**Product:** six-axis industrial robot arm, floor mounted, 500 kg payload

**Who needs it and why**
- Rail and metro overhaul works, foundries and vehicle plants lift castings, axle parts and body sections by crane. They want one arm that places them unattended.
- Most buy by tender. Each value below is proved at acceptance, and the arm must fit tools and floor plates they already own.

**Performance**
- Payload 500 kg, with its centre up to 200 mm ahead of the tool face and 200 mm off its axis
- Reach 2,826 mm from the base's turning axis to the wrist centre
- Whole circle round the base, with no dead sector
- Wrist bend ±100°, both wrist rolls ±300°
- Speed at least 60°/s on the three main axes, 65°/s on the first two wrist axes and 100°/s at the tool
- Repeatability ±0.2 mm

**Safety**
- ISO 10218-1
- Holds full load at full stretch when power, or anything that helps it carry, fails
- Hard stops on the three main axes

**Must fit**
- Tool face: ISO 9409-1-200, M12
- Floor plate: eight M24 anchors in four pairs, 220 mm apart and 482 mm from the centre; two 20 mm locating pins, also 482 mm out
- Control cabinet, standing apart, with the motor drives: 400 V three-phase and 24 V, through one power plug and one data plug at the base

**Site**
- 10 to 45 °C, dust and hosing down: IP65
- No more than 2,750 kg, for a 3 t hall crane
- Also moved by fork-lift, tines 160 x 40 mm

**Volume and maker**
- 800 a year
- The maker is a heavy machine builder with machining, gear cutting, sheet metal, welding and assembly shops. Its suppliers cover forging, casting, moulding, extrusion, heat treatment, drives and electronics.

---

**What 500 kg at full stretch asks**

I split the reach as 500 mm from the turning axis (A1) to the shoulder (A2), 1,300 mm to the elbow (A3), and 1,025 mm to the wrist centre along a line 55 mm above the elbow. 500 + 1,300 + √(1,025² + 55²) = 2,826 mm. The tool face lies 290 mm beyond the wrist centre, so the load's centre can be √(490² + 200²) = 529 mm from it.

That gives the load's moments, at 4,905 N:
- wrist bend (A5): 4,905 x 0.53 = 2.6 kN m
- elbow: 4,905 x 1.56 = 7.6 kN m
- shoulder: 4,905 x 2.86 = 14.0 kN m

The arm's own weight comes on top. I estimate 270 kg for the wrist, 420 kg for the arm with its motors and 540 kg for the link. That adds about 1.2 kN m at the elbow and 12.9 kN m at the shoulder. The elbow must hold 8.8 kN m and the shoulder 26.9 kN m.

**Relieving the shoulder**

A servomotor of about 8 kW gives 50 N m at stall. Through 249:1 at 85 % that is 10.6 kN m. Holding 26.9 kN m unaided would take 127 N m from the motor all day, two and a half times as much. A dead weight 0.9 m behind the shoulder would need 17,400 / (9.81 x 0.9) = 1,970 kg, and that breaks the mass limit.

So a gas-loaded cylinder pulls on a 180 mm lever on the link. Its dead centre falls with the link upright, where no help is wanted, and it pulls the link back from either side. Bore 85 and rod 40 leave 4,418 mm². At 221 bar, with the link level, that is 98 kN and 17.4 kN m, which leaves 9.5 kN m for the motor. Two 5-litre accumulators hold the rise from upright to level to 21 bar.

A fast move to the limit in a hot hall should bring 261 bar, an estimate to be tested. A disc bursts at 330 bar, so the cylinder is rated for 330 too, and proved at half as much again. Its wall sees 33 x (50² + 42.5²) / (50² − 42.5²) = 205 MPa, and 307 in the proof test; S355 yields at 355. But the oil also presses on the bore, and by maximum shear that makes 307 + 50 = 357 MPa, so the bore would just yield in that test. The tube needs a thicker wall or a stronger steel before release. Four M12 tie rods would see 33 x π/4 x (100² − 40²) / (4 x 84.3) = 646 MPa, and 969 in the test, while they yield at 940. So they are M16, with 157 mm² each, and see 347 and 520 MPa. Their preload, which must keep the head seated and also squeezes the tube, is yet to be set.

The lever pin is a cantilever, because the cast ear at its outer end is too soft to share much. At 261 bar I get 115 kN x 26.5 mm / 12,200 mm³ = 250 MPa in a 50 mm case-hardened pin, whose core yields at about 440. But the pull turns some 170° round the pin as the link swings, which nearly reverses the bending, so fatigue at the edge of its seat has to be worked out too.

**Three motors behind the elbow**

Wrist motors in the wrist itself would save long shafts. But 57 kg moved from 0.4 m behind the elbow to 0.85 m ahead of it costs 57 x 1.25 x 9.81 = 0.7 kN m. The elbow drive is rated 9.0 kN m and already holds 8.8. Cables would also have to pass the rolling joint. So the motors sit at the rear with a cast-iron counterweight, and three concentric shafts run forward: a 15 mm bar in a 25 mm tube in a 48 mm tube. No cable enters the wrist, and both rolls can turn ±350°.

All six axes use cycloidal reducers, for low backlash and shock capacity. At 3,000 rpm the ratios set the speeds:

| Axis | Total ratio | Speed, °/s | Rated, kN m |
|---|---|---|---|
| A1 | 224 | 80 | 7 |
| A2, A3 | 249 | 72 | 10.5, 9 |
| A4 | 165 x 32/24 = 220 | 81 | 3.4 |
| A5 | 119 x 2 = 238 | 75 | 3.4 |
| A6 | 73 x 2 = 146 | 123 | 1.7 |

A5 gets its motion through a belt, a mitre pair and a 2:1 belt. A6 goes through a mitre pair, a 2:1 belt and a second mitre pair. Each of the four belt drives has two toothed belts of 10 mm with aramid cords, side by side under one eccentric tension roller. The mitre gears have straight teeth, superfinished after hardening. They are simple to cut, but I expect more noise than from spiral teeth.

**A whole circle, with cables**

A1 only turns mass. With the load at 3.36 m the inertia is about 9,300 kg m², so 15 kN m of peak torque gives 1.6 rad/s² and full speed in 0.9 s. The tilting moment, about 35 kN m, goes into a crossed-roller ring of 680 mm. The A1 reducer has no main bearings of its own, so the two don't fight.

A fixed stop would cost more than its own width out of 360°. Instead a dog on the column pushes a slide along a groove in the base, up to 82 mm either side of its middle, and on to a buffer at 186.5°. The axis keeps ±185°. A2 and A3 have buffers on blocks that are screwed and pinned to their reducers.

The A1 motor stands on the axis, so the cables can't. Six motor leads and one data cable lie in a 48 mm carrier that rolls round the pedestal on a tray. A converter board on the column reads all six resolvers, which keeps their leads out of the carrier. A 58 mm conduit takes the upper leads on to the arm.

**What gets cast, and in what**

At 800 a year, sand castings with cores suit the large hollow pieces. The link's walls lean in by 1.5° from its parting, so that it draws from the sand. Milling is kept to seats, pads and joint faces, except that the wrist housing is turned all over. Base, column, link and wrist bodies are ductile iron. The arm housing is A356 with 14 mm walls, because its weight hangs on the shoulder and iron would be 2.7 times as heavy. The base has four pads for the given anchors, and two tunnels of 193 x 50 mm for the tines.

Shafts are 42CrMo4 with ground seats. Most are turned, and the longest is cut from ground bar. Flat covers, the tray and the accumulators' supports are laser cut. The black drum round the pedestal is thermoformed ABS in three panels, so it comes off without disturbing the harness. Motors, reducers, bearings, seals, belts, accumulators and plugs are bought.

**Building and servicing it**

The order is base, A1 reducer and ring, column, A2 reducer, link, then the arm with its A3 reducer. The ring's outer screws are tightened from below, through four holes in the base's deck. Fork and tilting housing are built on the bench, and the fork's shafts slide through the arm. The rear belts are laid on and tensioned through a 90 mm hatch. The counterbalance comes last of the heavy units. To remove it, the link is secured, the oil let down, and the lever pin drawn by the M36 thread in its end.

**Check against the brief**

- **Reach:** met, 2,826 mm.
- **Payload at the wrist:** met in torque. A5 and A4 see about 2.7 of 3.4 kN m with the hand's weight, A6 1.0 of 1.7. The tilting load on the reducers' bearings is to be tested.
- **Payload at the elbow and shoulder:** to be tested. The elbow holds 8.8 of 9.0 kN m. With the link 20° below level, where the cylinder's lever shortens, the shoulder holds 9.7 of 10.5. At 10 °C the gas loses 3 %, and that becomes 10.2. With the link leaning 30° back and the arm level, cylinder and load pull the same way: 9.9, and 10.8 at 45 °C, which is over the rating. For long stands in either place the controller sets the brakes.
- **Speeds:** met in the gearing, with 72°/s or more on the main axes, 75 on the first two wrist axes and 123 at the tool. Under load to be tested: lifting at full stretch and full speed asks 9,500 / (249 x 0.85) = 45 N m at 3,000 rpm, or 14 kW from an 8 kW motor, which it can give only for short moves.
- **Ranges:** met, with 370° at the base, ±118° of bend and ±350° of roll.
- **Holding without power or gas:** met in brake torque. The shoulder brake gives 140 x 249 = 34.9 kN m against 26.9. The shoulder reducer is to be tested, since without gas it carries those 26.9 kN m on a rating of 12 and a drive peak of 27; first its maker has to give the limit for such a standing load. A5's brake gives 24 x 238 = 5.7 against 2.7. The wrist brakes act through belts, and a single belt that tore would free its axis. So each drive has two of 10 mm on the same pulleys, either of which can hold the axis: A4 pulls hardest, with 2,700 / (165 x 0.041) = 400 N, against 935 for one belt. The rear hatch and a 36 mm port in the wrist cover, over the belts' upper runs, show a first tear at each service, since a sensor in the wrist would need a cable.
- **Hard stops:** fitted on all three main axes. They are for a slow overrun; after a hit at speed the buffers are replaced and the axis is zeroed again. ISO 10218-1 wants them to stop full load at full speed, 0.5 x 9,300 x 1.4² = 9.1 kJ at A1, so here it is missed. Over the 20 mm that A1's buffer gives, 9.1 kJ means 455 kN. Before release the buffers need a longer stroke, and dog, slide and blocks the strength to match; this may cost some spare range, at A1 no more than 5° at each end. The two rolls have no hard stop. The rest of ISO 10218-1 is to be tested.
- **Tool face, floor plate, plugs:** met. The flange has eleven M12 threads and a 12 mm pin hole on a 200 mm circle. The base has eight 26 mm anchor holes, in pairs 220 mm apart and 482 mm out, two 20 mm pin holes 482 mm out, and one power and one data plug.
- **Fork-lift:** met, 193 x 50 mm tunnels.
- **Mass:** the target is 2,350 kg, 400 kg under the limit; to be weighed.
- **Temperature:** 261 bar hot against 330 rated, to be tested.
- **Repeatability and IP65:** to be tested.
- **Change due before release:** the stroke of the longer buffers, and the strength of dog, slide and blocks, are still to be worked out, as are the cylinder tube's wall or steel, the tie rods' preload and the lever pin's fatigue. The model doesn't have them yet.

design.py (build123d, millimetres) builds the pieces and their assembly, and ends with product, the parts list, where each made piece names the folder of its shop programs. Part 1 of 6:

FILE: design.py
"""Six-axis industrial robot arm: 500 kg payload, 2,826 mm reach."""
import math
from functools import cache
from itertools import accumulate
from typing import NamedTuple

from build123d import *


# ---------------------------------------------------------------- ways of giving sizes
WAYS = {"+X": ((0, 1, 0), (1, 0, 0)), "-X": ((0, -1, 0), (-1, 0, 0)), "+Y": ((1, 0, 0), (0, 1, 0)),
        "-Y": ((1, 0, 0), (0, -1, 0)), "+Z": ((1, 0, 0), (0, 0, 1)), "-Z": ((1, 0, 0), (0, 0, -1))}
PITCH = {3: 0.5, 4: 0.7, 5: 0.8, 6: 1, 8: 1.25, 10: 1.5, 12: 1.75, 16: 2, 20: 2.5, 24: 3}
CLEARANCE = {3: 3.2, 4: 4.5, 5: 5.5, 6: 6.6, 8: 9, 10: 11, 12: 13.5, 16: 17.5, 20: 22}
HEAD = {3: 5.5, 4: 7, 5: 8.5, 6: 10, 8: 13, 10: 16, 12: 18, 16: 24, 20: 30}  # ISO 4762
SOCKET = {3: 2.5, 4: 3, 5: 4, 6: 5, 8: 6, 10: 8, 12: 10, 16: 14, 20: 17}
UP = (Align.CENTER, Align.CENTER, Align.MIN)
DRAFT, LEAD_IN, DRILL_POINT, PILOT_PLAY, CLOSE_PLAY = 1.5, 0.5, 140, 0.1, 0.05
SEAT_LEAD = 0.8  # how far the chamfer widens a milled bore's mouth, a side


def facing(way, x=0, y=0, z=0):
    """The place at x, y, z whose own Z points that way."""
    return Plane((x, y, z), *WAYS[way]).location


def polar(radius, angle):
    return radius * math.cos(math.radians(angle)), radius * math.sin(math.radians(angle))


def ring(radius, count, start=None):
    """Evenly spaced spots; they straddle the X axis unless a start is given."""
    return [polar(radius, (180 / count if start is None else start) + k * 360 / count) for k in range(count)]


def grid(xs, ys):
    return [(x, y) for x in xs for y in ys]


CENTRE = [(0, 0)]


class Holes(NamedTuple):
    """Holes that go down from a plane: through, blind, reamed, tapped or tapped through. A sink (diameter, height) stands above it."""
    at: Location
    spots: list
    d: float
    depth: float
    kind: str = "through"
    sink: tuple = None
    fine: float = None
    deep: float = None
    point: float = DRILL_POINT

    @property
    def pitch(self):
        return self.fine or PITCH[self.d]

    @property
    def drilled(self):
        """Diameter and full depth of the drill."""
        if self.kind.startswith("tapped"):
            return self.d - self.pitch, self.deep or self.depth + 2 * self.pitch * (self.kind == "tapped")
        return (self.d - 0.3, self.depth + 2) if self.kind == "reamed" else (self.d, self.depth)


class Bolts(NamedTuple):
    """Cap screws across a joint face, whose Z points to their heads."""
    at: Location
    spots: list
    d: int
    length: int
    grip: float

    def placed(self, place):
        return self._replace(at=place * self.at)

    def tapped(self, through=None):
        depth = through or math.ceil(self.length - self.grip + 1.6 * PITCH[self.d])
        return Holes(self.at, self.spots, self.d, depth, "tapped through" if through else "tapped")

    def clear(self, sink=0):
        return Holes(self.at * Pos(0, 0, self.grip), self.spots, CLEARANCE[self.d], self.grip, sink=(HEAD[self.d] + 2, sink) if sink else None)


class Seat(NamedTuple):
    """A machined round pocket that goes down from a plane. Its floor ends at the diameter `inner`; what stands within `island` is left alone."""
    name: str
    at: Location
    d: float
    depth: float
    inner: float = 0
    cored: bool = True
    island: float = 0

    @property
    def lead(self):
        """The angle of the cone at its mouth: slender where a seal goes in, none where nothing does."""
        return 60 if self.name.endswith(("seal seat", "socket")) else 90 if self.name.endswith(("seat", "pilot")) else 0


class Turned(NamedTuple):
    """A turned piece from z = 0: steps (diameter, up to z) outside and inside, grooves (diameter, z, width), middles of keyways."""
    outer: list
    inner: list = ()
    grooves: list = ()
    keyways: list = ()
    key_length: int = 18

    @property
    def length(self):
        return self.outer[-1][1]


class Reducer(NamedTuple):
    """A cycloidal reducer. Its output face lies on z = 0, its body below; `seat` and `gear` are depths under that face."""
    ratio: int
    rated: int
    kg: int
    carrier: float
    body: float
    flange: float
    length: float
    seat: float
    thick: float
    nose: float
    spigot: float
    gear: tuple
    case_bolts: Bolts
    carrier_bolts: Bolts


class Sector(NamedTuple):
    """A block on a reducer's flange, under some of its case screws: their first number and count, its radii, half its angle, its height and its grip.
    A stop has a buffer (wide, high, long) at each end, and a dowel and a diamond pin at this angle."""
    unit: Reducer
    first: int
    count: int
    inner: float
    outer: float
    half: float
    height: float
    grip: float
    buffer: tuple = None
    pinned: float = 0

    @property
    def angle(self):
        return (self.first + self.count / 2) * 360 / len(self.unit.case_bolts.spots)

    @property
    def place(self):
        return Pos(0, 0, self.unit.thick - self.unit.seat) * Rot(0, 0, self.angle)

    @property
    def bolts(self):
        """The longer screws that pass through it, and the rest of the ring."""
        whole = self.unit.case_bolts
        spots, more = whole.spots[self.first:] + whole.spots[:self.first], round(self.place.position.Z + self.grip - whole.at.position.Z - whole.grip)
        return whole._replace(spots=spots[:self.count], length=whole.length + more, grip=whole.grip + more), whole._replace(spots=spots[self.count:])

    @property
    def holes(self):
        return self.bolts[0]._replace(at=Rot(0, 0, -self.angle), grip=self.grip).clear(self.height - self.grip)

    @property
    def ends(self):
        """The places of its two buffers."""
        return [Rot(0, 0, side * self.half) * facing(way, (self.inner + self.outer) / 2, 0, self.height - self.buffer[1] / 2) for side, way in ((1, "+Y"), (-1, "-Y"))]

    def dowels(self, at):
        return Holes(at, [polar(math.hypot(*self.unit.case_bolts.spots[0]), side * self.pinned) for side in (1, -1)], DOWEL[0], DOWEL[1] / 2 + 1, "reamed")

    @property
    def dowel_ways(self):
        """Open the dowel holes to the top, for reamer and drift."""
        return self.dowels(Pos(0, 0, self.height))._replace(d=CLEARANCE[DOWEL[0]], depth=self.height - DOWEL[1] / 2, kind="blind")

    def lug_faces(self, turns):
        """The places where the buffers land when the block has turned a little past both ends of its range."""
        return [Rot(0, 0, turn) * self.place * end * Pos(0, 0, self.buffer[2]) for turn, end in zip((max(turns) + OVERRUN, min(turns) - OVERRUN), self.ends)]


class Motor(NamedTuple):
    """A servomotor. Its flange face lies on z = 0, its body below. With a deck, its cap is cut down to that height for two angled sockets."""
    side: float
    length: float
    pilot: float
    shaft: float
    spline: tuple
    kg: int
    bolts: Bolts
    plugs: tuple
    deck: float = 0


class Belt(NamedTuple):
    """Teeth of the belt and of its two pulleys, their centre distance, and where its tension roller is screwed on: along and aside from the small pulley."""
    teeth: int
    small: int
    large: int
    centres: float
    roller: tuple


# ---------------------------------------------------------------- skeleton
A2_OUT, A2_UP, LINK_LENGTH, A4_OFFSET, FOREARM, HAND = 500, 1045, 1300, 55, 1025, 290
BASE_TURN, LINK_LEAN, ARM_RISE = 17, 21, 10
A1_POSE, A2_POSE, A3_POSE = 90 - BASE_TURN, -90 - LINK_LEAN, 90 + LINK_LEAN - ARM_RISE
A1_RANGE, A2_RANGE, A3_RANGE, A5_LIMIT, ROLL_LIMIT = (-185, 185), (-130, 20), (-100, 144), 118, 350
BASE = Rot(0, 0, BASE_TURN)
COLUMN = Location()
LINK = Pos(A2_OUT, 0, A2_UP) * Rot(0, -LINK_LEAN, 0)
ELBOW = LINK * Pos(0, 0, LINK_LENGTH) * Rot(0, LINK_LEAN - ARM_RISE, 0)
ARM = ELBOW * Pos(0, 0, A4_OFFSET)
WRIST = ARM * Pos(FOREARM, 0, 0)
BELOW_ARM = Pos(0, 0, -A4_OFFSET)

# ---------------------------------------------------------------- bought units
SERRATION_MAIN, SERRATION_WRIST = (32, 29, 20), (24, 21.5, 18)  # DIN 5480 motor splines: major, minor, teeth
SPLINE_PLAY, KEY_PLAY, CHIP_ROOM = 0.03, 0.02, 6
PINION_MAIN, PINION_WRIST, PINION_PRESSURE = (1.5, 20), (1, 22), 25  # module, teeth
PLUGS = {"Main power plug": (40, 1.5, 48, 80), "Wrist power plug": (23, 1, 28, 55), "Resolver plug": (17, 1, 22, 50)}  # thread, pitch, diameter, length
MAIN_MOTOR = Motor(190, 420, 180, 50, SERRATION_MAIN, 42, Bolts(facing("-Z"), ring(107.5, 4), 12, 35, 16), ("Main power plug", "Resolver plug"))  # IEC FF215
WRIST_MOTOR = Motor(150, 288, 130, 40, SERRATION_WRIST, 19, Bolts(facing("-Z"), ring(82.5, 4), 10, 30, 13), ("Wrist power plug", "Resolver plug"), 58)  # IEC FF165
SOCKET_PLACES, SOCKET_HEIGHT = (75, 28), 10  # power and resolver, from the motor's end
ANGLED_SOCKET, SOCKET_BEND = (20, 27), 17  # to each side, and from the motor's end
CAP_BEVEL, MOTOR_GROOVE = (22, 0.86), (30, 5, 3)  # length, and the share of the side that is left; from the middle of a side, wide, deep
MOTOR_CAP, MOTOR_SEAM = 114, 1.5  # the cap over brake and resolver, and the groove at its joint
DRAW_BOLT = Bolts(Pos(0, 0, MAIN_MOTOR.shaft), CENTRE, 10, 110, 89)  # draws an input shaft against the shoulder of its motor's shaft
OVAL_ANGLES, OVAL_RADIUS, OVAL = (6, 126, 246), 138, (250, 76)
OVAL_SPOTS = [(0, -96), (0, 96), *grid((-16, 16), (-60, -20, 20, 60))]
A1_SPOTS = [polar(148, side + a) for side in (0, 180) for a in range(-39, 40, 13)]
A2_SPOTS = [tuple((Rot(0, 0, a) * Pos(OVAL_RADIUS + x, y)).position)[:2] for a in OVAL_ANGLES for x, y in OVAL_SPOTS
            if (a, (x, y)) not in zip(OVAL_ANGLES[:0:-1], OVAL_SPOTS)]  # none lies behind the link's ear, so the link fits one way only
A4_SPOTS = [polar(95, side + a) for side in (90, 270) for a in range(-40, 41, 16)]
A1 = Reducer(225, 7000, 105, 340, 400, 470, 170, 64, 30, 5, 0, (80, 120), Bolts(Pos(0, 0, -64), ring(219, 24), 12, 50, 30), Bolts(Pos(), A1_SPOTS, 16, 70, 45))
A2 = Reducer(249, 12000, 205, 440, 500, 590, 180, 100, 45, 5, 120, (70, 110), Bolts(Pos(0, 0, -100), ring(274, 24), 16, 70, 45), Bolts(Pos(), A2_SPOTS, 16, 60, 36))
A3 = Reducer(249, 9000, 135, 344, 380, 440, 160, 70, 30, 5, 120, (70, 110), Bolts(Pos(0, 0, -70), ring(206, 24), 12, 55, 30), Bolts(Pos(), ring(157, 28), 16, 60, 36))
A4 = Reducer(165, 3400, 46, 224, 240, 286, 150, 50, 25, 25, 80, (105, 145), Bolts(Pos(0, 0, -220), ring(131, 24), 10, 200, 182), Bolts(Pos(), A4_SPOTS, 12, 200, 182))
A5 = Reducer(120, 3400, 42, 200, 236, 286, 124, 92, 22, 5, 80, (90, 119), Bolts(Pos(0, 0, -92), ring(130.5, 20), 8, 35, 22), Bolts(Pos(), ring(86, 18), 10, 45, 28))
A6 = Reducer(73, 1700, 21, 160, 192, 230, 108, 82, 32, 5, 70, (69, 99), Bolts(Pos(0, 0, -82), ring(104.5, 16), 8, 35, 23), Bolts(Pos(), ring(51, 14), 10, 25, 10))
REDUCERS = {"A1": A1, "A2": A2, "A3": A3, "A4": A4, "A5": A5, "A6": A6}
SPIGOT_HEIGHT, INPUT_GEAR_D, MAIN_BEARING, OUTPUT_SEAL = 6, 64, (17, 16), (7.5, 10)  # sections: radial, axial
INPUT_HUB, REAR_COVER, LIP_SQUEEZE = 30, 4, 0.9
A5_OIL_WAYS = Holes(Pos(0, 0, -A5.length), ring(92, 4, 0), 16, REAR_COVER)  # let the housing's oil through the rear cover
BEARINGS = {"6002": (15, 32, 9), "6302": (15, 42, 13), "6005": (25, 47, 12), "6205": (25, 52, 15), "6908": (40, 62, 12),
            "6405": (25, 80, 21), "6009": (45, 75, 16), "6914": (70, 100, 16)}
SEALS = {"Motor shaft seal": (50, 68, 8), "Elbow shaft seal": (35, 72, 10), "A4 tube seal": (50, 68, 8), "A5 tube seal": (25, 80, 10),
         "Cross shaft seal": (30, 42, 7), "Tube gap seal": (25, 37, 7), "Inner shaft seal": (15, 21, 3)}
TUBE_NEEDLES = (25, 37, 17)  # RNA4904
PULLEY_RACE, PULLEY_NEEDLES = (25, 30, 18), (30, 42, 17)  # the two rings of a sealed NA4905
SHAFT_CLIPS = {15: (14.3, 1, 3.6), 25: (23.9, 1.2, 4.2), 45: (42.5, 1.75, 6), 70: (67, 2.5, 8.1)}  # DIN 471: groove, thickness, lug
BORE_CLIPS = {32: (33.7, 1.2, 5.4), 42: (44.5, 1.75, 5.9), 47: (49.5, 1.75, 6), 52: (55, 2, 6.7), 75: (78, 2.5, 7.8), 80: (83.5, 2.5, 8.5)}  # DIN 472
KEYS = {15: (5, 5, 3), 25: (6, 4, 2.5), 45: (6, 4, 2.5)}  # DIN 6885, the low form on tubes: width, height, depth in the shaft
BUFFER, A1_BUFFER, OVERRUN = (30, 10), (60, 40), 1.5  # the stops lie so many degrees past the controller's limits
DOWEL, DIAMOND_PLAY = (12, 30), 0.1
GAUGE_PIN, SHORT_GAUGE_PIN, LONG_GAUGE_PIN, GAUGE_GAP = 44, 21, 91, 2  # a zeroing cartridge from its seat to its tip; the probe pushes the tip across the gap into a notch
A2_BLOCK, A3_BLOCK = Sector(A2, 10, 4, 252, 296, 28.5, 58, 30, (40, 40, 40), 15), Sector(A3, 20, 5, 191, 231, 38, 40, 25, (40, 26, 40), 22.5)
A4_BLOCK, A5_BLOCK, A6_BLOCK = Sector(A4, 23, 2, 119, 143, 13.5, 42, 27), Sector(A5, 9, 2, 119, 143, 14, 62, 10), Sector(A6, 15, 2, 98, 117, 17.5, 56, 16)
CONDUIT_D, GLAND_THREAD, SADDLE_SPAN, SADDLE_SHEET = 58, 63, 48, 3
POWER_D = {"A1": 14, "A4": 10, "A2": 14, "A5": 10, "A3": 14, "A6": 10}  # 4 x 6 or 4 x 1.5 mm2, and two cores for the brake
DATA_D, RESOLVER_D = 12, 6
LEAD_SPOTS = dict(zip(POWER_D, ring(15.5, 6, 0)))  # in each grommet the power leads lie round the data cable
RESOLVER_SPOTS = {"A3": (0, 0), "A4": (16, -4), "A5": (16, 4), "A6": LEAD_SPOTS["A2"]}  # in the conduit
POWER_LEADS = [(LEAD_SPOTS[axis], d) for axis, d in POWER_D.items()]
UPPER_LEADS = [(LEAD_SPOTS[axis], POWER_D[axis]) for axis in RESOLVER_SPOTS]
CONDUIT_BORE, CONDUIT_LEADS = 50, UPPER_LEADS + [(spot, RESOLVER_D) for spot in RESOLVER_SPOTS.values()]


def oil_port(at, depth, spots=CENTRE, sink=None):
    """For a DIN 908 plug, M12 x 1.5."""
    return Holes(at, spots, 12, 15, "tapped", sink and (20, sink), 1.5, depth)


def stud_hole(at):
    """For the M8 stud of a buffer."""
    return Holes(at, CENTRE, 8, 10, "tapped")


def gauge_hole(at, through, sink=None):
    """For a zeroing cartridge and its pin."""
    return Holes(at, CENTRE, 8, 12, "tapped", sink and (16, sink), deep=through)


def notch(at):
    """The cone that a zeroing cartridge's pin drops into."""
    return Holes(at, CENTRE, 4, 1.5, "blind", point=118)


def clip_groove(d, z, way=1):
    """The groove of a shaft circlip that lies against z, on that side of it."""
    groove, thick, _ = SHAFT_CLIPS[d]
    return groove, z if way > 0 else z - thick - 0.1, thick + 0.1


def saddle_bolts(at):
    return Bolts(at, grid((0,), (-SADDLE_SPAN, SADDLE_SPAN)), 8, 16, SADDLE_SHEET)


# ---------------------------------------------------------------- base
FOOT_REACH, PAD_WIDTH, PAD_DEPTH, PAD_HEIGHT, FOOT_GAP, ANCHOR_OUT, ANCHOR_SPAN, ANCHOR_SEAT = 518, 334, 84, 92, 6, 482, 110, 54
PAD_SLOPE = [(FOOT_REACH + 2, 50), (FOOT_REACH + 2, 94), (460, 94)]
FLOOR_PADS = [Rot(0, 0, angle) * Pos(0, FOOT_REACH - PAD_DEPTH / 2, FOOT_GAP) for angle in range(0, 360, 90)]
FORK_WINDOW = (183, 376, 32, 82)  # x from, x to, z from, z to
BASE_TOP, A1_FACE = 430, 500
SLEW_BORE, SLEW_RACE, SLEW_D, SLEW_HEIGHT = 490, 590, 680, 65
BASE_FOOT = [(268, 392, 8), (274.5, 179, 40), (408, 87, 12), (432, 87, 10), (466, FOOT_GAP), (494, FOOT_GAP), (493, 26, 4), (480, 30, 6), (456, 96, 6), (437.9, 96),
             (435.7, 126), (418, 126, 4), (416, 105, 8), (294.5, 189, 40)]  # pedestal, conical deck, outer wall and drum lip
BASE_CUP = [(0, 308), (214, 308, 12), (220, 392, 8)]  # oil sump under the reducer
PEDESTAL_TOP_R, SUMP_DRAIN = 288, facing("-Y", 0, -288, 332)
DRUM_FOOT, DRUM_TOP, DRUM_WALL, DRUM_GAP, WASHER = (442, 97), (412, 506), 4, 1, (6.4, 12, 1.6)
DRUM_SLOPE = math.degrees(math.atan2(DRUM_FOOT[0] - DRUM_TOP[0], DRUM_TOP[1] - DRUM_FOOT[1]))
DRUM_BOLT = Bolts(Pos(DRUM_FOOT[0], 0, DRUM_FOOT[1]) * Rot(0, 90 - DRUM_SLOPE, 0) * Pos(-15, 0, -DRUM_WALL), CENTRE, 6, 16, DRUM_WALL + WASHER[2])
DRUM_ANGLES = {"left": (8, 70), "right": (110, 172), "front": (8, 90, 172)}
DRUM_BOLTS = [DRUM_BOLT.placed(Rot(0, 0, a + 180 * (panel == "front"))) for panel, angles in DRUM_ANGLES.items() for a in angles]
A1_PLACE = Pos(0, 0, A1_FACE)
SLEW_INNER_BOLTS = Bolts(Pos(0, 0, BASE_TOP), ring(267, 24), 16, 70, 47)
SLEW_OUTER_R = 320
SLEW_OUTER_SPOTS = ring(SLEW_OUTER_R, 24)
SLEW_OUTER_BOLTS = Bolts(facing("-Z", z=A1_FACE), SLEW_OUTER_SPOTS[1:-1], 16, 70, 47)
DOG, DOG_NOSE = (38, 124, 22), (44, 83)
DOG_PLACE = facing("-Z", 318, 0, A1_FACE - SLEW_HEIGHT)
DOG_BOLTS = Bolts(facing("-Z", z=A1_FACE), [SLEW_OUTER_SPOTS[0], SLEW_OUTER_SPOTS[-1]], 16, 110, SLEW_HEIGHT + DOG[2])
DRIVER_HOLES = [Seat("driver hole", facing("-Z", *polar(SLEW_OUTER_R, angle), 132), 32, 54, cored=False) for angle in range(45, 360, 90)]  # the column is turned to bring each ring screw over one
# A1's trailing stop: the dog pushes a slide square along a groove and on to a buffer; with that half crushed, the slide's shoe meets the groove's end
STOP_PLACE, STOP_PAD_Y, STOP_ZS = facing("+Y", 0, 290, 300), 304, (258, 346)
STOP_TRAVEL, STOP_CRUSH, STOP_LUG, STOP_PLAY, STOP_SHEET = 82, 20, (32, 78), 0.2, 5
SHOE, SHOE_HEIGHT, PADDLE = (80, 50, 11), 17, (44, 92)
STOP_ROOM = STOP_TRAVEL + PADDLE[0] / 2 + A1_BUFFER[1]
STOP_GROOVE = (SHOE[0] + 2 * (STOP_TRAVEL + STOP_CRUSH), SHOE[1] + STOP_PLAY, SHOE[2])
STOP_BUFFERS = [facing(way, side * STOP_ROOM, 336, 315) for side, way in ((-1, "+X"), (1, "-X"))]
STOP_COVER_BOLTS = Bolts(STOP_PLACE * Pos(0, 0, STOP_LUG[1]), grid([side * (STOP_ROOM + STOP_LUG[0] / 2) for side in (-1, 1)], (-24, 24)), 8, 20, STOP_SHEET)
# A self-supporting carrier takes the leads round the pedestal: along a tray, up in a rolling bend, and back under the column's plate
LOOP_R, LOOP_D, LOOP_TURN, BRACKET_HEIGHT, BRACKET_FOOT = 381, 48, 280, 50, (28, 96, 6)
BASE_BRACKET, COLUMN_BRACKET = Rot(0, 0, 128) * Pos(LOOP_R, 0, 146), Rot(0, 0, 192) * facing("-Z", LOOP_R, 0, 570)
BRACKET_BOLTS = Bolts(Pos(), grid((0,), (-34, 34)), 6, 16, BRACKET_FOOT[2])
TRAY, TRAY_SHEET = (339, 424, 138, 330), 5
TRAY_BOLTS = Bolts(Pos(0, 0, BASE_BRACKET.position.Z + BRACKET_HEIGHT - LOOP_D / 2 - TRAY_SHEET), [polar(351, angle) for angle in range(144, 325, 36)], 6, 16, TRAY_SHEET)
BOX_WALL, BOX_FLOOR, BOX_BOSS, LID, LID_CORD, LID_GROOVE = 6, 12, 17, 3, 3, 2
INLET_PLACE, INLET_DEPTH = facing("+Y", 0, FOOT_REACH - 4, 110), 70  # connector box
INLET_SEAT = [(-170, 50), (170, 50), (170, 112), (-170, 112)]
INLET_OUTLINE = [(-100, -96, 12), (100, -96, 12), (100, 96, 12), (-100, 96, 12)]
POWER_WAY, POWER_WAY_D, DATA_WAY, DATA_GLAND, DATA_THREAD = (-40, -50), 54, (40, -50), 20, 25
DRUM_NOTCH = [(x, POWER_WAY[1] + y, 16) for x, y in ((-68, -26), (68, -26), (68, 26), (-68, 26))]
POWER_PLACE, POWER_CUTOUT = Pos(POWER_WAY[0], -15), (35, 112)  # size 24B bulkhead housing
POWER_BOLTS = Bolts(POWER_PLACE * Pos(0, 0, INLET_DEPTH), grid((-16, 16), (-65, 65)), 4, 12, LID + 4)
EARTH_BOLT = Bolts(Pos(30, 30, BOX_FLOOR), CENTRE, 6, 8, 1.5)
INLET_BOLTS = Bolts(Pos(), grid((-55, 0, 55), (76,)), 8, 25, BOX_FLOOR)
INLET_LID_BOLTS = Bolts(Pos(0, 0, INLET_DEPTH), grid((-89, 89), (-85, 85)), 5, 12, LID)
ANCHORS = [(s * a, t * b) for a, b in ((ANCHOR_OUT, ANCHOR_SPAN), (ANCHOR_SPAN, ANCHOR_OUT)) for s in (-1, 1) for t in (-1, 1)]
ANCHOR_HOLES = Holes(Pos(0, 0, ANCHOR_SEAT), ANCHORS, 26, ANCHOR_SEAT, sink=(48, 42))  # for M24 anchors
BASE_SEATS = [Seat("reducer pilot", Pos(0, 0, A1_FACE - A1.seat), A1.body + CLOSE_PLAY, 25, A1.body), *DRIVER_HOLES]
BASE_HOLES = [A1.case_bolts.placed(A1_PLACE).tapped(), SLEW_INNER_BOLTS.tapped(), INLET_BOLTS.placed(INLET_PLACE).tapped(), ANCHOR_HOLES,
              Holes(facing("-Z"), grid((-ANCHOR_OUT, ANCHOR_OUT), (0,)), 20, 25, "reamed"),  # locating pins of the floor plate
              STOP_COVER_BOLTS.tapped(), oil_port(SUMP_DRAIN, 90, sink=4)]
BASE_JIG_HOLES = [*[bolts.tapped() for bolts in (*DRUM_BOLTS, TRAY_BOLTS, BRACKET_BOLTS.placed(BASE_BRACKET))],
                  *[Holes(at * facing("-Z", z=-STOP_LUG[0]), CENTRE, 8, STOP_LUG[0], "tapped through") for at in STOP_BUFFERS]]

# ---------------------------------------------------------------- rotating column
PLATE_R, PLATE_UNDER, PLATE_PARTING, PLATE_TOP, A1_MOTOR_FACE, WELL_R, REGISTER = 505, 562, 578, 590, 545, 190, (354, 6)
COLUMN_PLATE = [(356, 574, 8), (432, 574, 8), (436, 508), (448, 508, 4), (452, PLATE_UNDER - 2, 6), (PLATE_R - 1, PLATE_UNDER), (PLATE_R, PLATE_PARTING), (PLATE_R - 1, PLATE_TOP, 10),
                (WELL_R + 2, PLATE_TOP), (WELL_R, A1_MOTOR_FACE - 4), (0, A1_MOTOR_FACE - 4)]  # skirt, rim and motor well
MOTOR_DECK = (340, 216, 60)  # length, width, corner
WELL_DOME, WELL_VAULT = [(0, 582), (262, 582), (182, 716, 200), (60, 768), (0, 768)], [(0, 578), (247, 578), (172, 704, 185), (57, 753), (0, 753)]  # outside and inside: radius, z
COLUMN_WALL = 15
COLUMN_ROWS = [(582, -240, 290, -146, 222, 110), (700, -350, 490, -144, 214, 90), (820, -455, 660, -142, 196, 70), (940, -475, 690, -142, 186, 60)]  # z, x, x, y, y, radius
COLUMN_FIN = [(-270, 925), (-40, 1010, 400), (355, 1248), (400, 925)]
COLUMN_FAR_RIBS = [(700, -250), (810, -340), (920, -390)]  # z, rear end
TAIL_RIB = [(-250, 585), (-215, 585), (-395, 830), (-452, 815)]
BRACE_RIB = [(-400, 842), (-400, 880), (190, 734), (190, 716)]
WALL_BEAD = [(120, -132), (240, -132), (240, -86)]  # inside the near wall's top, where it meets the shoulder
LINK_FACE, A2_MOTOR_FACE, SHOULDER_R, SHOULDER_END = -250, -20, 312, 240
SHOULDER_FACE = LINK_FACE + A2.seat
SHOULDER_SHELL = [(SHOULDER_R, -20, 500), (236, SHOULDER_END, 14), (205, SHOULDER_END, 6), (205, SHOULDER_END - 16, 6), (225, SHOULDER_END - 16, 8), (304, -46, 20), (150, -46, 8)]  # radius, y
A1_MOTOR = facing("-Z", z=A1_MOTOR_FACE) * Rot(0, 0, 180)
A2_MOTOR = facing("-Y", A2_OUT, A2_MOTOR_FACE, A2_UP) * Rot(0, 0, 180)
A2_PLACE = facing("-Y", A2_OUT, LINK_FACE, A2_UP)
PIVOT_X, PIVOT_Z, BALANCER_Y, EYE_WIDTH, PIN_D, PIN_SEAT = -412, 868, -371, 52, 50, 70
KEEPER_SHEET, KEEPER_D, KEEPER_PLACE = 8, 94, Pos(0, 0, EYE_WIDTH + 1)
KEEPER_BOLTS = Bolts(Pos(0, 0, -PIN_SEAT), CENTRE, 12, 150, PIN_SEAT + KEEPER_PLACE.position.Z + KEEPER_SHEET)  # through keeper and pin into the casting
PIN_FACE = BALANCER_Y + EYE_WIDTH / 2 + 0.5
TAIL_PIN = facing("-Y", PIVOT_X, PIN_FACE, PIVOT_Z)
TAIL_TUBE, TAIL_BORE = [(54, -10), (70, -130), (70, -540, 6)], [(38, -88, 12), (46, -250), (54, -540)]  # runs on through both walls
RDC_PLACE, RDC_DEPTH = facing("-Y", -480, -100, 680), 97
RDC_OUTLINE = [(-88, -82, 12), (168, -82, 12), (168, -40, 12), (40, 95, 12), (-66, 95, 12)]
RDC_WEB = [(-5, -95), (235, -95), (20, 130), (-5, 60)]
RDC_WAY, RDC_WAY_D, RDC_BOSS = (98, -32), 68, 22
RDC_LEADS = [*UPPER_LEADS, (*CENTRE, DATA_D), *[(LEAD_SPOTS[axis], RESOLVER_D) for axis in ("A1", "A2")]]
RDC_BOLTS = Bolts(Pos(), [(138, -63), (68, 30), (12, -67)], 6, 20, BOX_FLOOR)
RDC_LID_BOLTS = Bolts(Pos(0, 0, RDC_DEPTH), [(-75, -71), (157, -71), (35, 84), (-56, 84)], 5, 12, LID)
RDC_SOCKETS = [Pos(x, RDC_OUTLINE[0][1], RDC_DEPTH) * Rot(90 + DRAFT, 0, 0) * Pos(0, -25, 0) for x in (-56, -34, -12)]
BOARD, BOARD_THICK, BOARD_SPACER = (110, 120), 1.6, 10
BOARD_BOLTS = Bolts(Pos(0, 0, BOX_FLOOR + BOARD_SPACER), grid((-50, 50), (-55, 0, 55)), 3, 6, BOARD_THICK)
BOARD_SOCKETS = [(-36, -40), *grid((-36, 0), (-12, 14, 40)), (-30, -52)]  # data cable, the six resolvers, service sockets
COLUMN_SADDLE = Pos(-40, -400, 619)
GATE_FLAT = facing("+Y", 0, PLATE_R - 3, PLATE_UNDER + 12)  # where the runner is milled off
A1_GAUGE = Pos(0, -270, BASE_TOP + SLEW_HEIGHT + GAUGE_GAP + LONG_GAUGE_PIN)  # its notch is in the slewing bearing's fixed ring
CARRIER_REGISTER = (180, 3)  # centres the reducer's carrier
HARNESS_WAY, HARNESS_WAY_D, LEAD_WAY = (-379, 60), 54, (-330, 40)  # cable holes in the plate and under the tail
HARNESS_LEADS = [*POWER_LEADS, (*CENTRE, DATA_D)]
A1_FILLER, FILL_CHANNEL = 121, (20, 5)  # the oil runs over the carrier's face to the input shaft


def motor_seats(at, name):
    """Pilot, seal seat and shaft hole under a main motor."""
    face = at * facing("-Z")
    return [Seat(f"{name} motor pilot", face, MAIN_MOTOR.pilot + CLOSE_PLAY, 6, 50), Seat(f"{name} seal seat", face * Pos(0, 0, -6), 68, 22, 50),
            Seat(f"{name} shaft hole", face * Pos(0, 0, -28), 58, 21.5, 58)]


COLUMN_SEATS = [*motor_seats(A1_MOTOR, "A1"), *motor_seats(A2_MOTOR, "A2"), Seat("pivot pin seat", TAIL_PIN, PIN_D, PIN_SEAT),
                Seat("reducer pilot", A2_PLACE * Pos(0, 0, -A2.seat), A2.body + PILOT_PLAY, 45, A2.body),
                Seat("slewing bearing pilot", facing("-Z", z=A1_FACE - REGISTER[1]), SLEW_D + CLOSE_PLAY, REGISTER[1], 600, island=500),
                Seat("carrier pilot", facing("-Z", z=A1_FACE - CARRIER_REGISTER[1]), A1.carrier + CLOSE_PLAY, CARRIER_REGISTER[1], 50)]
COLUMN_HOLES = [A1.carrier_bolts.placed(A1_PLACE).clear(), SLEW_OUTER_BOLTS._replace(spots=SLEW_OUTER_SPOTS).tapped(), A2.case_bolts.placed(A2_PLACE).tapped(),
                MAIN_MOTOR.bolts.placed(A1_MOTOR).tapped(), MAIN_MOTOR.bolts.placed(A2_MOTOR).tapped(),
                RDC_BOLTS.placed(RDC_PLACE).tapped(), saddle_bolts(COLUMN_SADDLE).tapped(), KEEPER_BOLTS.placed(TAIL_PIN).tapped(-TAIL_BORE[0][1] - PIN_SEAT),
                Holes(A1_GAUGE, CENTRE, 8, 14, "tapped through", (16, 3)),
                oil_port(facing("+Y", A2_OUT, -48, A2_UP), 22, grid((0,), (-172, 172)), 3), oil_port(Pos(0, A1_FILLER, A1_MOTOR_FACE - 6), 36, sink=3)]
COLUMN_JIG_HOLES = [BRACKET_BOLTS.placed(COLUMN_BRACKET).tapped()]

# ---------------------------------------------------------------- link arm
LINK_PARTING, LINK_WALL, LINK_FULLNESS = -292, 19, 2.3
HEAD_R, HEAD_TIP, HEAD_FLOOR, HEAD_GROOVE, HEAD_CROWN = 216, 212, -291, (134, 180), -304
LINK_ROWS = [(-196, -124, 124, -304, -128), (-150, -177, 177, -334, -128), (-80, -218, 218, -384, -128), (0, -232, 232, -432, -128), (125, -229, 229, -472, -128),
             (250, -225, 225, -472, -128), (500, -213, 213, -466, -130), (750, -197, 197, -459, -133), (950, -181, 184, -452, -137), (1040, -176, 190, -444, -139),
             (1120, -188, 205, -424, -141), (1200, -207, 218, -388, -143), (1300, -HEAD_R, 220, -352, -144)]  # z, x, x, y, y
LINK_ROWS += [(LINK_LENGTH + z, -x, x, y, -144) for angle, y in ((20, -336), (38, -326), (54, -319), (68, -312), (78, -305), (85, -299)) for x, z in [polar(HEAD_R, angle)]]  # the head's round end
LINK_ROOM = (30, 1108)  # from, to
LINK_INNER_CUT = [(-256, -260), (-256, 345, 60), (-110, 490), (-110, 770), (-256, 985, 80), (-256, 1550), (0, 1550), (0, -260)]  # y, z
# The rolled rim of the lower mouth rises out of the disc, goes over the arch and widens into the ear: x, y, z, width, thickness
LEVER, LEVER_BOSS, EAR_D, EAR_Y, EAR_THICK, RIM_ROUND = (-176, -40), 88, 132, -419, 40, 15
MOUTH_RIM = [(100, -281, -182, 32, 32), (160, -305, -141, 34, 34), (200, -322, -80, 34, 36), (213, -341, 0, 34, 36), (206, -368, 100, 34, 36), (181, -398, 192, 35, 38),
             (138, -430, 264, 36, 38), (66, -455, 306, 36, 38), (-26, -459, 319, 36, 38), (-108, -445, 298, 36, 38), (-154, -426, 240, 38, EAR_THICK),
             (-172, EAR_Y, 160, 46, EAR_THICK), (-183, EAR_Y, 92, 58, EAR_THICK)]
EAR_NECK = [(-178, 48, 84), (-174, 8, 117), (*LEVER, EAR_D)]  # x, z, width
LOWER_MOUTH = [(60, -230), (-200, -230), (-200, 20)]  # closes the rim's line round the open side
UPPER_MOUTH, UPPER_MOUTH_END, UPPER_LIP = 186, (98, 1146), 8  # radius round the screws; radius and height of its low end; round of its edge
ROD_ROOM = [(-300, -260), (40, -260), (-110, -60), (-150, 55), (-300, 150)]  # where the counterbalance swings over the disc
DISC_R, DISC_FRONT, DISC_BACK, SKIRT_R, SKIRT_END = 320, -300, -276, 301, -205
DISC_WINDOWS = [(40, [(279, -19), (279, 0), (279, 17)]), (50, [(246, -130), (264, -86), (274, -39)])]  # width, and radius and angle at its start, middle and end
SPOT_FACE = 2  # the oval pockets are cast so much above their screws' seats
A2_ON_LINK, A3_ON_LINK = facing("-Y", 0, LINK_FACE, 0), facing("-Y", 0, LINK_FACE, LINK_LENGTH)
A2_LUGS, A2_LUG = [A2_ON_LINK * at for at in A2_BLOCK.lug_faces([limit + 90 for limit in A2_RANGE])], ((-21, 30), (-19, 47), 50)  # from and to, outward and toward the disc; length
A3_LUGS = [A3_ON_LINK * at for at in A3_BLOCK.lug_faces([90 - limit for limit in A3_RANGE])]
A2_ZERO, A3_ZERO, GAUGE_Y = 160, -27, -232  # where the cartridges meet their notches, with the link upright and the arm level
LINK_GAUGES = [facing("-Y", 0, GAUGE_Y, z) * Rot(0, 0, angle) * facing("+X", block.outer + GAUGE_GAP + GAUGE_PIN)
               for z, angle, block in ((0, A2_ZERO, A2_BLOCK), (LINK_LENGTH, A3_ZERO, A3_BLOCK))]
LIFT_LUG = [(150, 20), (212, -16, 60), (262, -112, 50), (246, -190, 70), (176, -268, 40), (150, -268)]  # from the elbow
LIFT_LUG_YS, LIFT_LUG_ROUND, LIFT_EYE = (-259, -316), 20, (228, -126)
LEVER_PIN = facing("-Y", LEVER[0], PIN_FACE, LEVER[1])
LEVER_SEAT, LEVER_FOOT = (PIN_D - 0.04, 55), 116  # the boss carries the pin in an R7 seat, and widens to its foot behind the ear
EAR_FACE, EAR_BORE = PIN_FACE - EAR_Y + EAR_THICK / 2, PIN_D + 0.03
LEVER_BOLTS = Bolts(Pos(0, 0, -LEVER_SEAT[1]), CENTRE, 12, 160, 135)  # through the pin into the casting
LINK_SADDLES = [facing("-Y", 0, -336, z) * Rot(0, 0, 90) for z in (234, 1090)]
LINK_PADS = [facing("-Y", -40, -473, z) for z in (535, 620)]
LINK_SEATS = [Seat("carrier pilot", at * facing("-Z"), A2.spigot + PILOT_PLAY, SPIGOT_HEIGHT + 2) for at in (A2_ON_LINK, A3_ON_LINK)]
LEVER_SEATS = [Seat("ear seat", LEVER_PIN * Pos(0, 0, EAR_FACE), EAR_BORE, EAR_THICK + 8, cored=False), Seat("lever pin hole", LEVER_PIN, *LEVER_SEAT)]
LINK_HOLES = [A2.carrier_bolts.placed(A2_ON_LINK).clear(SPOT_FACE + 1), A3.carrier_bolts.placed(A3_ON_LINK).clear(), *[saddle_bolts(at).tapped() for at in LINK_SADDLES],
              Holes(facing("-Y", LIFT_EYE[0], LIFT_LUG_YS[1] + 2, LINK_LENGTH + LIFT_EYE[1]), CENTRE, 16, 24, "tapped", (22, 30)),  # for a lifting eye
              LEVER_BOLTS.placed(LEVER_PIN).tapped()]
LINK_JIG_HOLES = [gauge_hole(at, GAUGE_PIN) for at in LINK_GAUGES]

# ---------------------------------------------------------------- belts, HTD 8M
BELT_PITCH, BELT_WIDTH, BELT_BACK, BELT_LAND = 8, 10, 1.55, 0.69
BELT_LANES = (0.5, 11.5)  # two belts lie side by side on the same pulleys, so that one holds the axis if the other tears
BELT_TOOTH = [(2.8, 0), (2.1, 2.1), (0.9, 3.1)]  # half a tooth: along, deep
A4_BELT, A5_BELT = Belt(69, 24, 32, 159.5, (79.8, -44)), Belt(65, 24, 24, 159.8, (79.9, -38.1))
A5_WRIST_BELT, A6_WRIST_BELT = Belt(108, 24, 48, 284.2, (63.3, 49.7)), Belt(91, 24, 48, 213.6, (64, -45.9))
PULLEY_FACE, PULLEY_FLANGE, PULLEY_GROOVE, PULLEY_GROOVE_SINK, PULLEY_TIP = 22, 3, 6, 0.4, 0.8
A4_BELT_X, A5_BELT_X, INNER_BELT_Y, OUTER_BELT_Y = -138, -172, -143, -177  # where the pulleys' teeth begin
# Each belt goes on 4 slack or more. Its eccentric roller stands at half throw, and from there gives 1.9 of length or takes up 2.5, at the least.
ROLLER_D, ROLLER_THROW, ROLLER_FOOT, ROLLER_BOSS = 62, 5, 22, 30
SHORT_ROLLER, LONG_ROLLER = (5, 22), (39, 60)  # height of the hexagon foot, grip of the screw

# ---------------------------------------------------------------- arm
ARM_REAR, ARM_FRONT, ARM_FAR, ARM_D, ARM_WALL = -255, 405, 150, 286, 14
MOTOR_ZS = (-A4_BELT.centres, A5_BELT.centres)
ARM_NEAR = LINK_FACE + A3.seat
ARM_ROWS = [(-250, -170, 142, -312, 240, 24), (-126, -170, 142, -300, 219, 36), (-2, -168, 142, -276, 190, 60),
            (122, -161, 142, -212, 162, 98), (246, -148, 142, -158, 146, 126), (370, -140, 140, -140, 140, 136)]  # x, y, y, z, z, radius
ARM_SHROUD = [(-235, 236), (-272, 240), (-322, -35, 900), (-272, -314), (-235, -314)]
ARM_MOTOR_PAD, ELBOW_BOSS_D, ELBOW_WALL = (156, 472), 452, (-85, -68)
ELBOW_BEARING_Y, ELBOW_BEARING_BOSS = -60, 88
BULKHEAD, BULKHEAD_SPAN, BULKHEAD_WIDTH = (-108, -86), (-290, 205), 140
ARM_LUG, ARM_LUG_SIZE = Pos(-166, -120, 246), (64, 28, 12)
A3_PLACE = BELOW_ARM * facing("-Y", y=LINK_FACE)
A3_MOTOR = BELOW_ARM * facing("-Y", y=ARM_FAR) * Rot(0, 0, 180)
WRIST_MOTORS = [facing("+X", ARM_REAR, 0, z) for z in (*MOTOR_ZS, 0)]  # A4, A5, A6
SOCKET_TURNS = {"A4": -90, "A5": 90}  # the lowest motor has its plugs below, the top one above
ARM_SIDE = BELOW_ARM * facing("-Y", y=ARM_NEAR)
BELT_PORTS = Holes(ARM_SIDE * Pos(0, 0, -14), [(-196, -180), (-191, 205)], 36, 22, "tapped through", (50, 8), 1.5)  # for the probe of a belt tension meter
BELT_HATCH, HATCH_D, HATCH_WAY = facing("+Y", -162, ARM_FAR, 0), 124, 90  # for laying all four belts on and turning their two rollers
HATCH_BOLTS = Bolts(Pos(), ring(53.5, 4), 5, 12, LID)
# The conduit ends in a split clamp, whose bracket stands on the arm's side; its horn takes the holder of a tool's hose
CLAMP_PLACE, CLAMP_BORE, CLAMP_D, CLAMP_LENGTH, CLAMP_GAP, CLAMP_EARS, CLAMP_ROUND, CLAMP_STOCK = Pos(266, 192) * Rot(0, 0, -14), 65, 100, 66, 3, (168, 28), 5, 2.5
BRACKET_WEB, BRACKET_THICK = [(242, -6, 16), (304, -6, 16), (308, 110, 60), (332, 160, 8), (188, 196, 8), (200, 142, 60), (236, 80, 150)], 28
BRACKET_HORN, HORN_HEIGHT = [(-50, -38, 8), (-50, -6, 8), (-92, -6, 20), (-160, 32, 10), (-178, -2, 10), (-108, -38, 40)], 52
HOLDER_BOLTS, HOLDER_BOSS = Bolts(Pos(), [(272, 25), (276, 95)], 10, 35, 16), 30
CLAMP_BOLTS = Bolts(facing("+Y", 0, -CLAMP_GAP / 2, CLAMP_LENGTH / 2), grid((-66, 66), (0,)), 10, 45, 27)
BRACKET_HOLES = [HOLDER_BOLTS.clear(BRACKET_THICK - HOLDER_BOLTS.grip), Holes(CLAMP_PLACE * Pos(0, 0, HORN_HEIGHT), [(-152, 6)], 8, 16, "tapped")]
CLAMP_THREADS, CLAMP_CAP_HOLES = CLAMP_BOLTS.placed(CLAMP_PLACE).tapped(), CLAMP_BOLTS.clear(4)
CONDUIT_END = facing("+Y", *(ARM_SIDE * CLAMP_PLACE * Pos(0, 0, 16)).position)
END_SLEEVE, END_PLUG = (-54, 20), (10, 32)  # the sleeve on that end is thick from, to, and solid from, to
CONDUIT = [("column", (116, -410, 660), (10, -1, 2)), ("column", (293, -460, 734), (10, -2, 7)), ("column", (437, -485, 900), (4, 0, 10)), ("link", (0, -365, 234), (0, 0, 1)),
           ("link", (0, -365, 1090), (0, 0, 1)), ("link", (12, -392, 1230), (1, -3, 10)), ("arm", (88, -440, 52), (6, -1, 8)), ("arm", (205, -408, 126), (8, 5, 3)),
           ("arm", tuple((CONDUIT_END * Pos(0, 0, END_SLEEVE[0])).position), (0, 1, 0)), ("arm", tuple(CONDUIT_END.position), (0, 1, 0))]
WEIGHT_PLACE = BELOW_ARM * facing("+Y", y=ARM_FAR)
WEIGHT_R, WEIGHT_REAR, WEIGHT_FRONT, WEIGHT_PLATE, WEIGHT_WALL, WEIGHT_HEIGHT, WEIGHT_RAMP = 755, 314, (-105, 250), 30, 50, 280, -200
WEIGHT_PAD = (-240, 2)  # rear edge and height
WEIGHT_WINDOWS = [[(x0, -12, 30), (x1, -12, 30), (x1, 122, 30), (x0, 122, 30)] for x0, x1 in ((-430, -290), (-232, -60))]  # for the motors' leads, and over the belt hatch
WEIGHT_FIELD, WEIGHT_FIELD_X = (56, 90, 8), -660  # a cast field for the rating plate
WEIGHT_BOLTS = Bolts(Pos(), grid((-205, -140), (-170, 170)), 20, 60, WEIGHT_PLATE - 2)
A3_OIL, A3_OIL_BOSS = (0, -105), (30, 156, 180)  # fill and drain; a boss leads the filler from the skin to the oil room
ARM_SEATS = [Seat("reducer pilot", A3_PLACE * Pos(0, 0, -A3.seat), A3.body + PILOT_PLAY, 30, A3.body),
             Seat("elbow seal seat", BELOW_ARM * facing("-Y", y=ELBOW_WALL[0]), *SEALS["Elbow shaft seal"][1:], 54),
             Seat("elbow bearing seat", BELOW_ARM * facing("-Y", y=ELBOW_WALL[0] + 10), 62, 23, 62),  # goes through: that bearing floats
             Seat("elbow motor pilot", A3_MOTOR * facing("-Z"), MAIN_MOTOR.pilot + PILOT_PLAY, 44, MAIN_MOTOR.pilot),
             *[Seat("wrist motor pilot", at * facing("-Z"), WRIST_MOTOR.pilot + PILOT_PLAY, 34, WRIST_MOTOR.pilot) for at in WRIST_MOTORS],
             *[Seat("pulley bearing seat", facing("-X", BULKHEAD[0] - 2, 0, z), 47, 14, cored=False) for z in MOTOR_ZS],
             *[Seat("relief", facing("-X", BULKHEAD[0] + 12, 0, z), 40, 2, cored=False) for z in MOTOR_ZS],
             Seat("tube bearing seat", facing("-X", BULKHEAD[0] - 2), 75, 18, 58), Seat("tube hole", facing("-X", BULKHEAD[0] + 16), 66, 11, 66),
             Seat("wrist pilot", facing("+X", ARM_FRONT), 220 + PILOT_PLAY, 42, 220)]
ARM_HOLES = [A3.case_bolts.placed(A3_PLACE).tapped(), MAIN_MOTOR.bolts.placed(A3_MOTOR).tapped(), *[WRIST_MOTOR.bolts.placed(at).tapped() for at in WRIST_MOTORS],
             A4.case_bolts._replace(at=facing("+X", ARM_FRONT)).tapped(), HOLDER_BOLTS.placed(ARM_SIDE).tapped(), WEIGHT_BOLTS.placed(WEIGHT_PLACE).tapped(),
             BELT_PORTS, Holes(ARM_LUG, CENTRE, 12, 22, "tapped"), oil_port(Pos(*A3_OIL, 186), 56, sink=8),
             oil_port(facing("-Z", *A3_OIL, -270), 26, sink=10), HATCH_BOLTS.placed(BELT_HATCH).tapped()]

# ---------------------------------------------------------------- wrist
A4_FACE, A5_FACE, A6_FACE = -400, 180, 264
A4_PLACE, A5_PLACE, A6_PLACE = facing("+X", A4_FACE), facing("+Y", y=A5_FACE), facing("+X", A6_FACE)
WRIST_HOUSING_PLACE = facing("+X", ARM_FRONT - SPIGOT_HEIGHT)

WRIST_HOUSING = Turned([(220, SPIGOT_HEIGHT), (ARM_D, 176)], [(56, 6), (68, 18), (75, 34), (A4.body + PILOT_PLAY, 176)])
WRIST_HOUSING_HOLES = [Holes(Pos(0, 0, WRIST_HOUSING.length), A4.case_bolts.spots, 11, 88, "blind"),
                       Holes(facing("-Z", z=SPIGOT_HEIGHT), A4.case_bolts.spots, 11, 88, "blind"),
                       oil_port(facing("+X", 140, 0, 55), 24, sink=4), oil_port(facing("-Y", 0, -140, 55), 24, sink=4)]
CROSS_X = (-A5_WRIST_BELT.centres, -A6_WRIST_BELT.centres)
# Mitre gears, measured from the apex of their cones
MITRE_MODULE, MITRE_TEETH, MITRE_PRESSURE, MITRE_BACKLASH, MITRE_FRONT, MITRE_BACK, MITRE_END, MITRE_HUB = 3, 20, 20, 0.24, 21, 35, 42, 36
MESH_TURN, SHAFT_TIP, SPACER, SLEEVE = 45, 17, 8, 42
GEAR_BEARING, PULLEY_BEARING = MITRE_END + SPACER, 114  # near faces of a cross shaft's bearings: the balls locate it, the needles take its belt's pull
PULLEY_HUB, NEEDLE_INSET = PULLEY_BEARING + PULLEY_RACE[2], (PULLEY_RACE[2] - PULLEY_NEEDLES[2]) / 2
# Fork
FORK_NECK_D, FORK_THROAT, CHEEK_R, CHEEK_REAR, CHEEK_INNER, BELT_FLOOR, COVER_FACE, CHEEK_RIM, CHEEK_CORNER = 232, -158, 108, -344, -118, -130, -180, 17, 44
FORK_ROWS = [(-384, -114, 114, -114, 114, 112), (-362, -134, 142, -121, 121, 84), (-335, -150, 172, -124, 124, 62), (-150, -150, 172, -120, 120, 56)]
FORK_ROOM, FORK_ROOM_FLOOR = [(-329, -56, 16), (-215, -56, 30), (-177, -22, 12), (-177, 22, 12), (-215, 56, 30), (-329, 56, 16)], -100
FORK_CORINGS = [[(53, -404), (79, -404), (79, -342, 10), (53, -342, 10)], [(0, -324), (79, -324, 12), (79, -232, 12), (0, -232)]]  # radius, x
FORK_POCKET, FORK_POCKET_YS = [(-334, -94, 20), (-232, -94, 20), (-232, 94, 20), (-334, 94, 20)], ((-108, -76), (74, 146))  # keep the corners' walls even
NOSE_D, BARREL_D, BARREL_NEAR, TRUNNION_FACE = 226, 286, -114, -98
NOSE_BLEND = [(0, 60), (126, 60), (NOSE_D / 2, 108, 80)]  # from the barrel into the nose: radius, x
NOSE_CORING = [(-90, -82, 80), (42, -82, 14), (42, 82, 14), (-90, 82, 80)]  # y, z
THROAT_SLOPES = [Rot(0, -side * (A5_LIMIT + 2), 0) * facing("-Z" if side > 0 else "+Z", 140, 0, side * (NOSE_D / 2 + BUFFER[1])) for side in (1, -1)]
CARTRIDGE_PLACE = facing("-Y", sum(CROSS_X) / 2, BELT_FLOOR)
CARTRIDGE_SPAN, CARTRIDGE_D, CARTRIDGE_DEPTH, CARTRIDGE_FLANGE = CROSS_X[1] - CROSS_X[0], 68, 86, 8
BALL_SUNK, NEEDLE_SEAT = (z + BELT_FLOOR + CARTRIDGE_DEPTH for z in (GEAR_BEARING, PULLEY_HUB - NEEDLE_INSET))  # depths in block and trunnion
BLOCK_SEAT, TRUNNION_SEAT = (BALL_SUNK + BEARINGS[name][2] for name in ("6005", "6205"))
CARTRIDGE_OUTLINE = [(-72, -62, 24), (80, -62, 10), (80, 62, 10), (-72, 62, 24)]
CARTRIDGE_RECESS = [(x + math.copysign(1, x), y + math.copysign(1, y), radius + 2) for x, y, radius in CARTRIDGE_OUTLINE]
CARTRIDGE_BOLTS = Bolts(Pos(), grid((-48, 28), (-50, 50))[:3], 8, 20, CARTRIDGE_FLANGE)  # the outer roller's screw is the fourth
COVER_PLACE, COVER_HEIGHT, COVER_WALL = facing("-Y", y=COVER_FACE), 34, 6
COVER_SPOTS = [*grid((-246, -161, -76, 9), (-99, 99)), *[polar(99.5, a) for a in (-45, 0, 45)], *grid((CHEEK_REAR + 9,), (-62, 62))]
COVER_BOLTS = Bolts(Pos(), COVER_SPOTS, 6, 30, 19)
COVER_PORT = Holes(Pos(-105, 48, COVER_HEIGHT - 1), CENTRE, 36, 14, "tapped through", (46, 3), 1.5)  # over the belts' upper runs, to look for a tear
FAR_CHEEK, FAR_RECESS_D, FAR_PAD = 40, 194, [(-346, -108, 24), (-208, -108, 8), (-170, -30, 8), (-170, 30, 8), (-208, 108, 8), (-346, 108, 24)]
CHEEK_BOLTS = Bolts(Pos(), grid((-322, -292, -252, -222), (-84, 84)), 12, 45, 26)
CHEEK_DOWELS = grid((-272,), (-76, 76))  # open to the outside, for reamer and drift
CAP_D, CAP_BOLTS = 150, Bolts(Pos(0, 0, A5.carrier_bolts.grip), ring(62, 4), 5, 12, LID)
TRUNNION_PLACE = facing("-Y", y=BELT_FLOOR + CARTRIDGE_DEPTH)
TRUNNION = Turned([(70, 54), (140, 70), (78, 74.5), (70.018, 98.5)], [(52, TRUNNION_SEAT), (PULLEY_NEEDLES[1], NEEDLE_SEAT), (38, 94), (54, 98.5)], [clip_groove(70, 90.5)])
TRUNNION_BOLTS = Bolts(Pos(0, 0, 54), ring(58, 10), 8, 20, 7)
FLANGE_SKIRT = 4  # reaches back over the carrier and shields its seal
FLANGE_LENGTH = HAND - A6_FACE + FLANGE_SKIRT
TOOL_FLANGE = Turned([(184, 12), (250, FLANGE_LENGTH)], [(A6.carrier + 1, FLANGE_SKIRT), (A6.spigot + PILOT_PLAY, 14), (125, FLANGE_LENGTH)])  # ISO 9409-1-200-M12
A4_GAUGE, A6_GAUGE = (facing("+X", d / 2 + GAUGE_GAP + SHORT_GAUGE_PIN, 0, z) for d, z in ((FORK_NECK_D, 33), (TOOL_FLANGE.outer[0][0], 49)))
FLANGE_NOTCH = notch(Pos(0, 0, FLANGE_SKIRT) * A6_BLOCK.place * A6_GAUGE * Pos(0, 0, -GAUGE_GAP - SHORT_GAUGE_PIN))
TOOL_SPOTS = ring(100, 12, 90)
TOOL_FLANGE_HOLES = [A6.carrier_bolts.placed(Pos(0, 0, FLANGE_SKIRT)).clear(), Holes(Pos(0, 0, TOOL_FLANGE.length), TOOL_SPOTS[1:], 12, 18, "tapped through"),
                     Holes(Pos(0, 0, TOOL_FLANGE.length), TOOL_SPOTS[:1], 12, 12, "reamed")]
TUBE_BEARING_X = CROSS_X[0] - GEAR_BEARING
SHAFT_BEARING_X, THROAT_BOSS = -173, (50, 7)  # this bearing holds the A6 shaft both ways
FORK_SEATS = [Seat("tube bearing seat", facing("-X", A4_FACE), 80, TUBE_BEARING_X - A4_FACE, 62), Seat("gear hole", facing("-X", TUBE_BEARING_X), 70, 12, 70),
              Seat("shaft bearing seat", facing("-X", SHAFT_BEARING_X - 4), 32, 13, cored=False), Seat("relief", facing("-X", SHAFT_BEARING_X + 9), 26, 5, cored=False),
              Seat("trunnion bearing seat", facing("-Y", y=-138), 100, 25, 100)]  # the last goes through: that bearing floats
FORK_HOLES = [A4.carrier_bolts.placed(A4_PLACE).clear(42)._replace(depth=80, kind="blind"), Holes(facing("-X", A4_FACE), A4_SPOTS, 13.5, 106, "blind"),
              COVER_BOLTS.placed(COVER_PLACE).tapped(), CARTRIDGE_BOLTS.placed(CARTRIDGE_PLACE).tapped(), CHEEK_BOLTS.placed(A5_PLACE).tapped(),
              Holes(A5_PLACE, CHEEK_DOWELS, 12, 18, "reamed")]
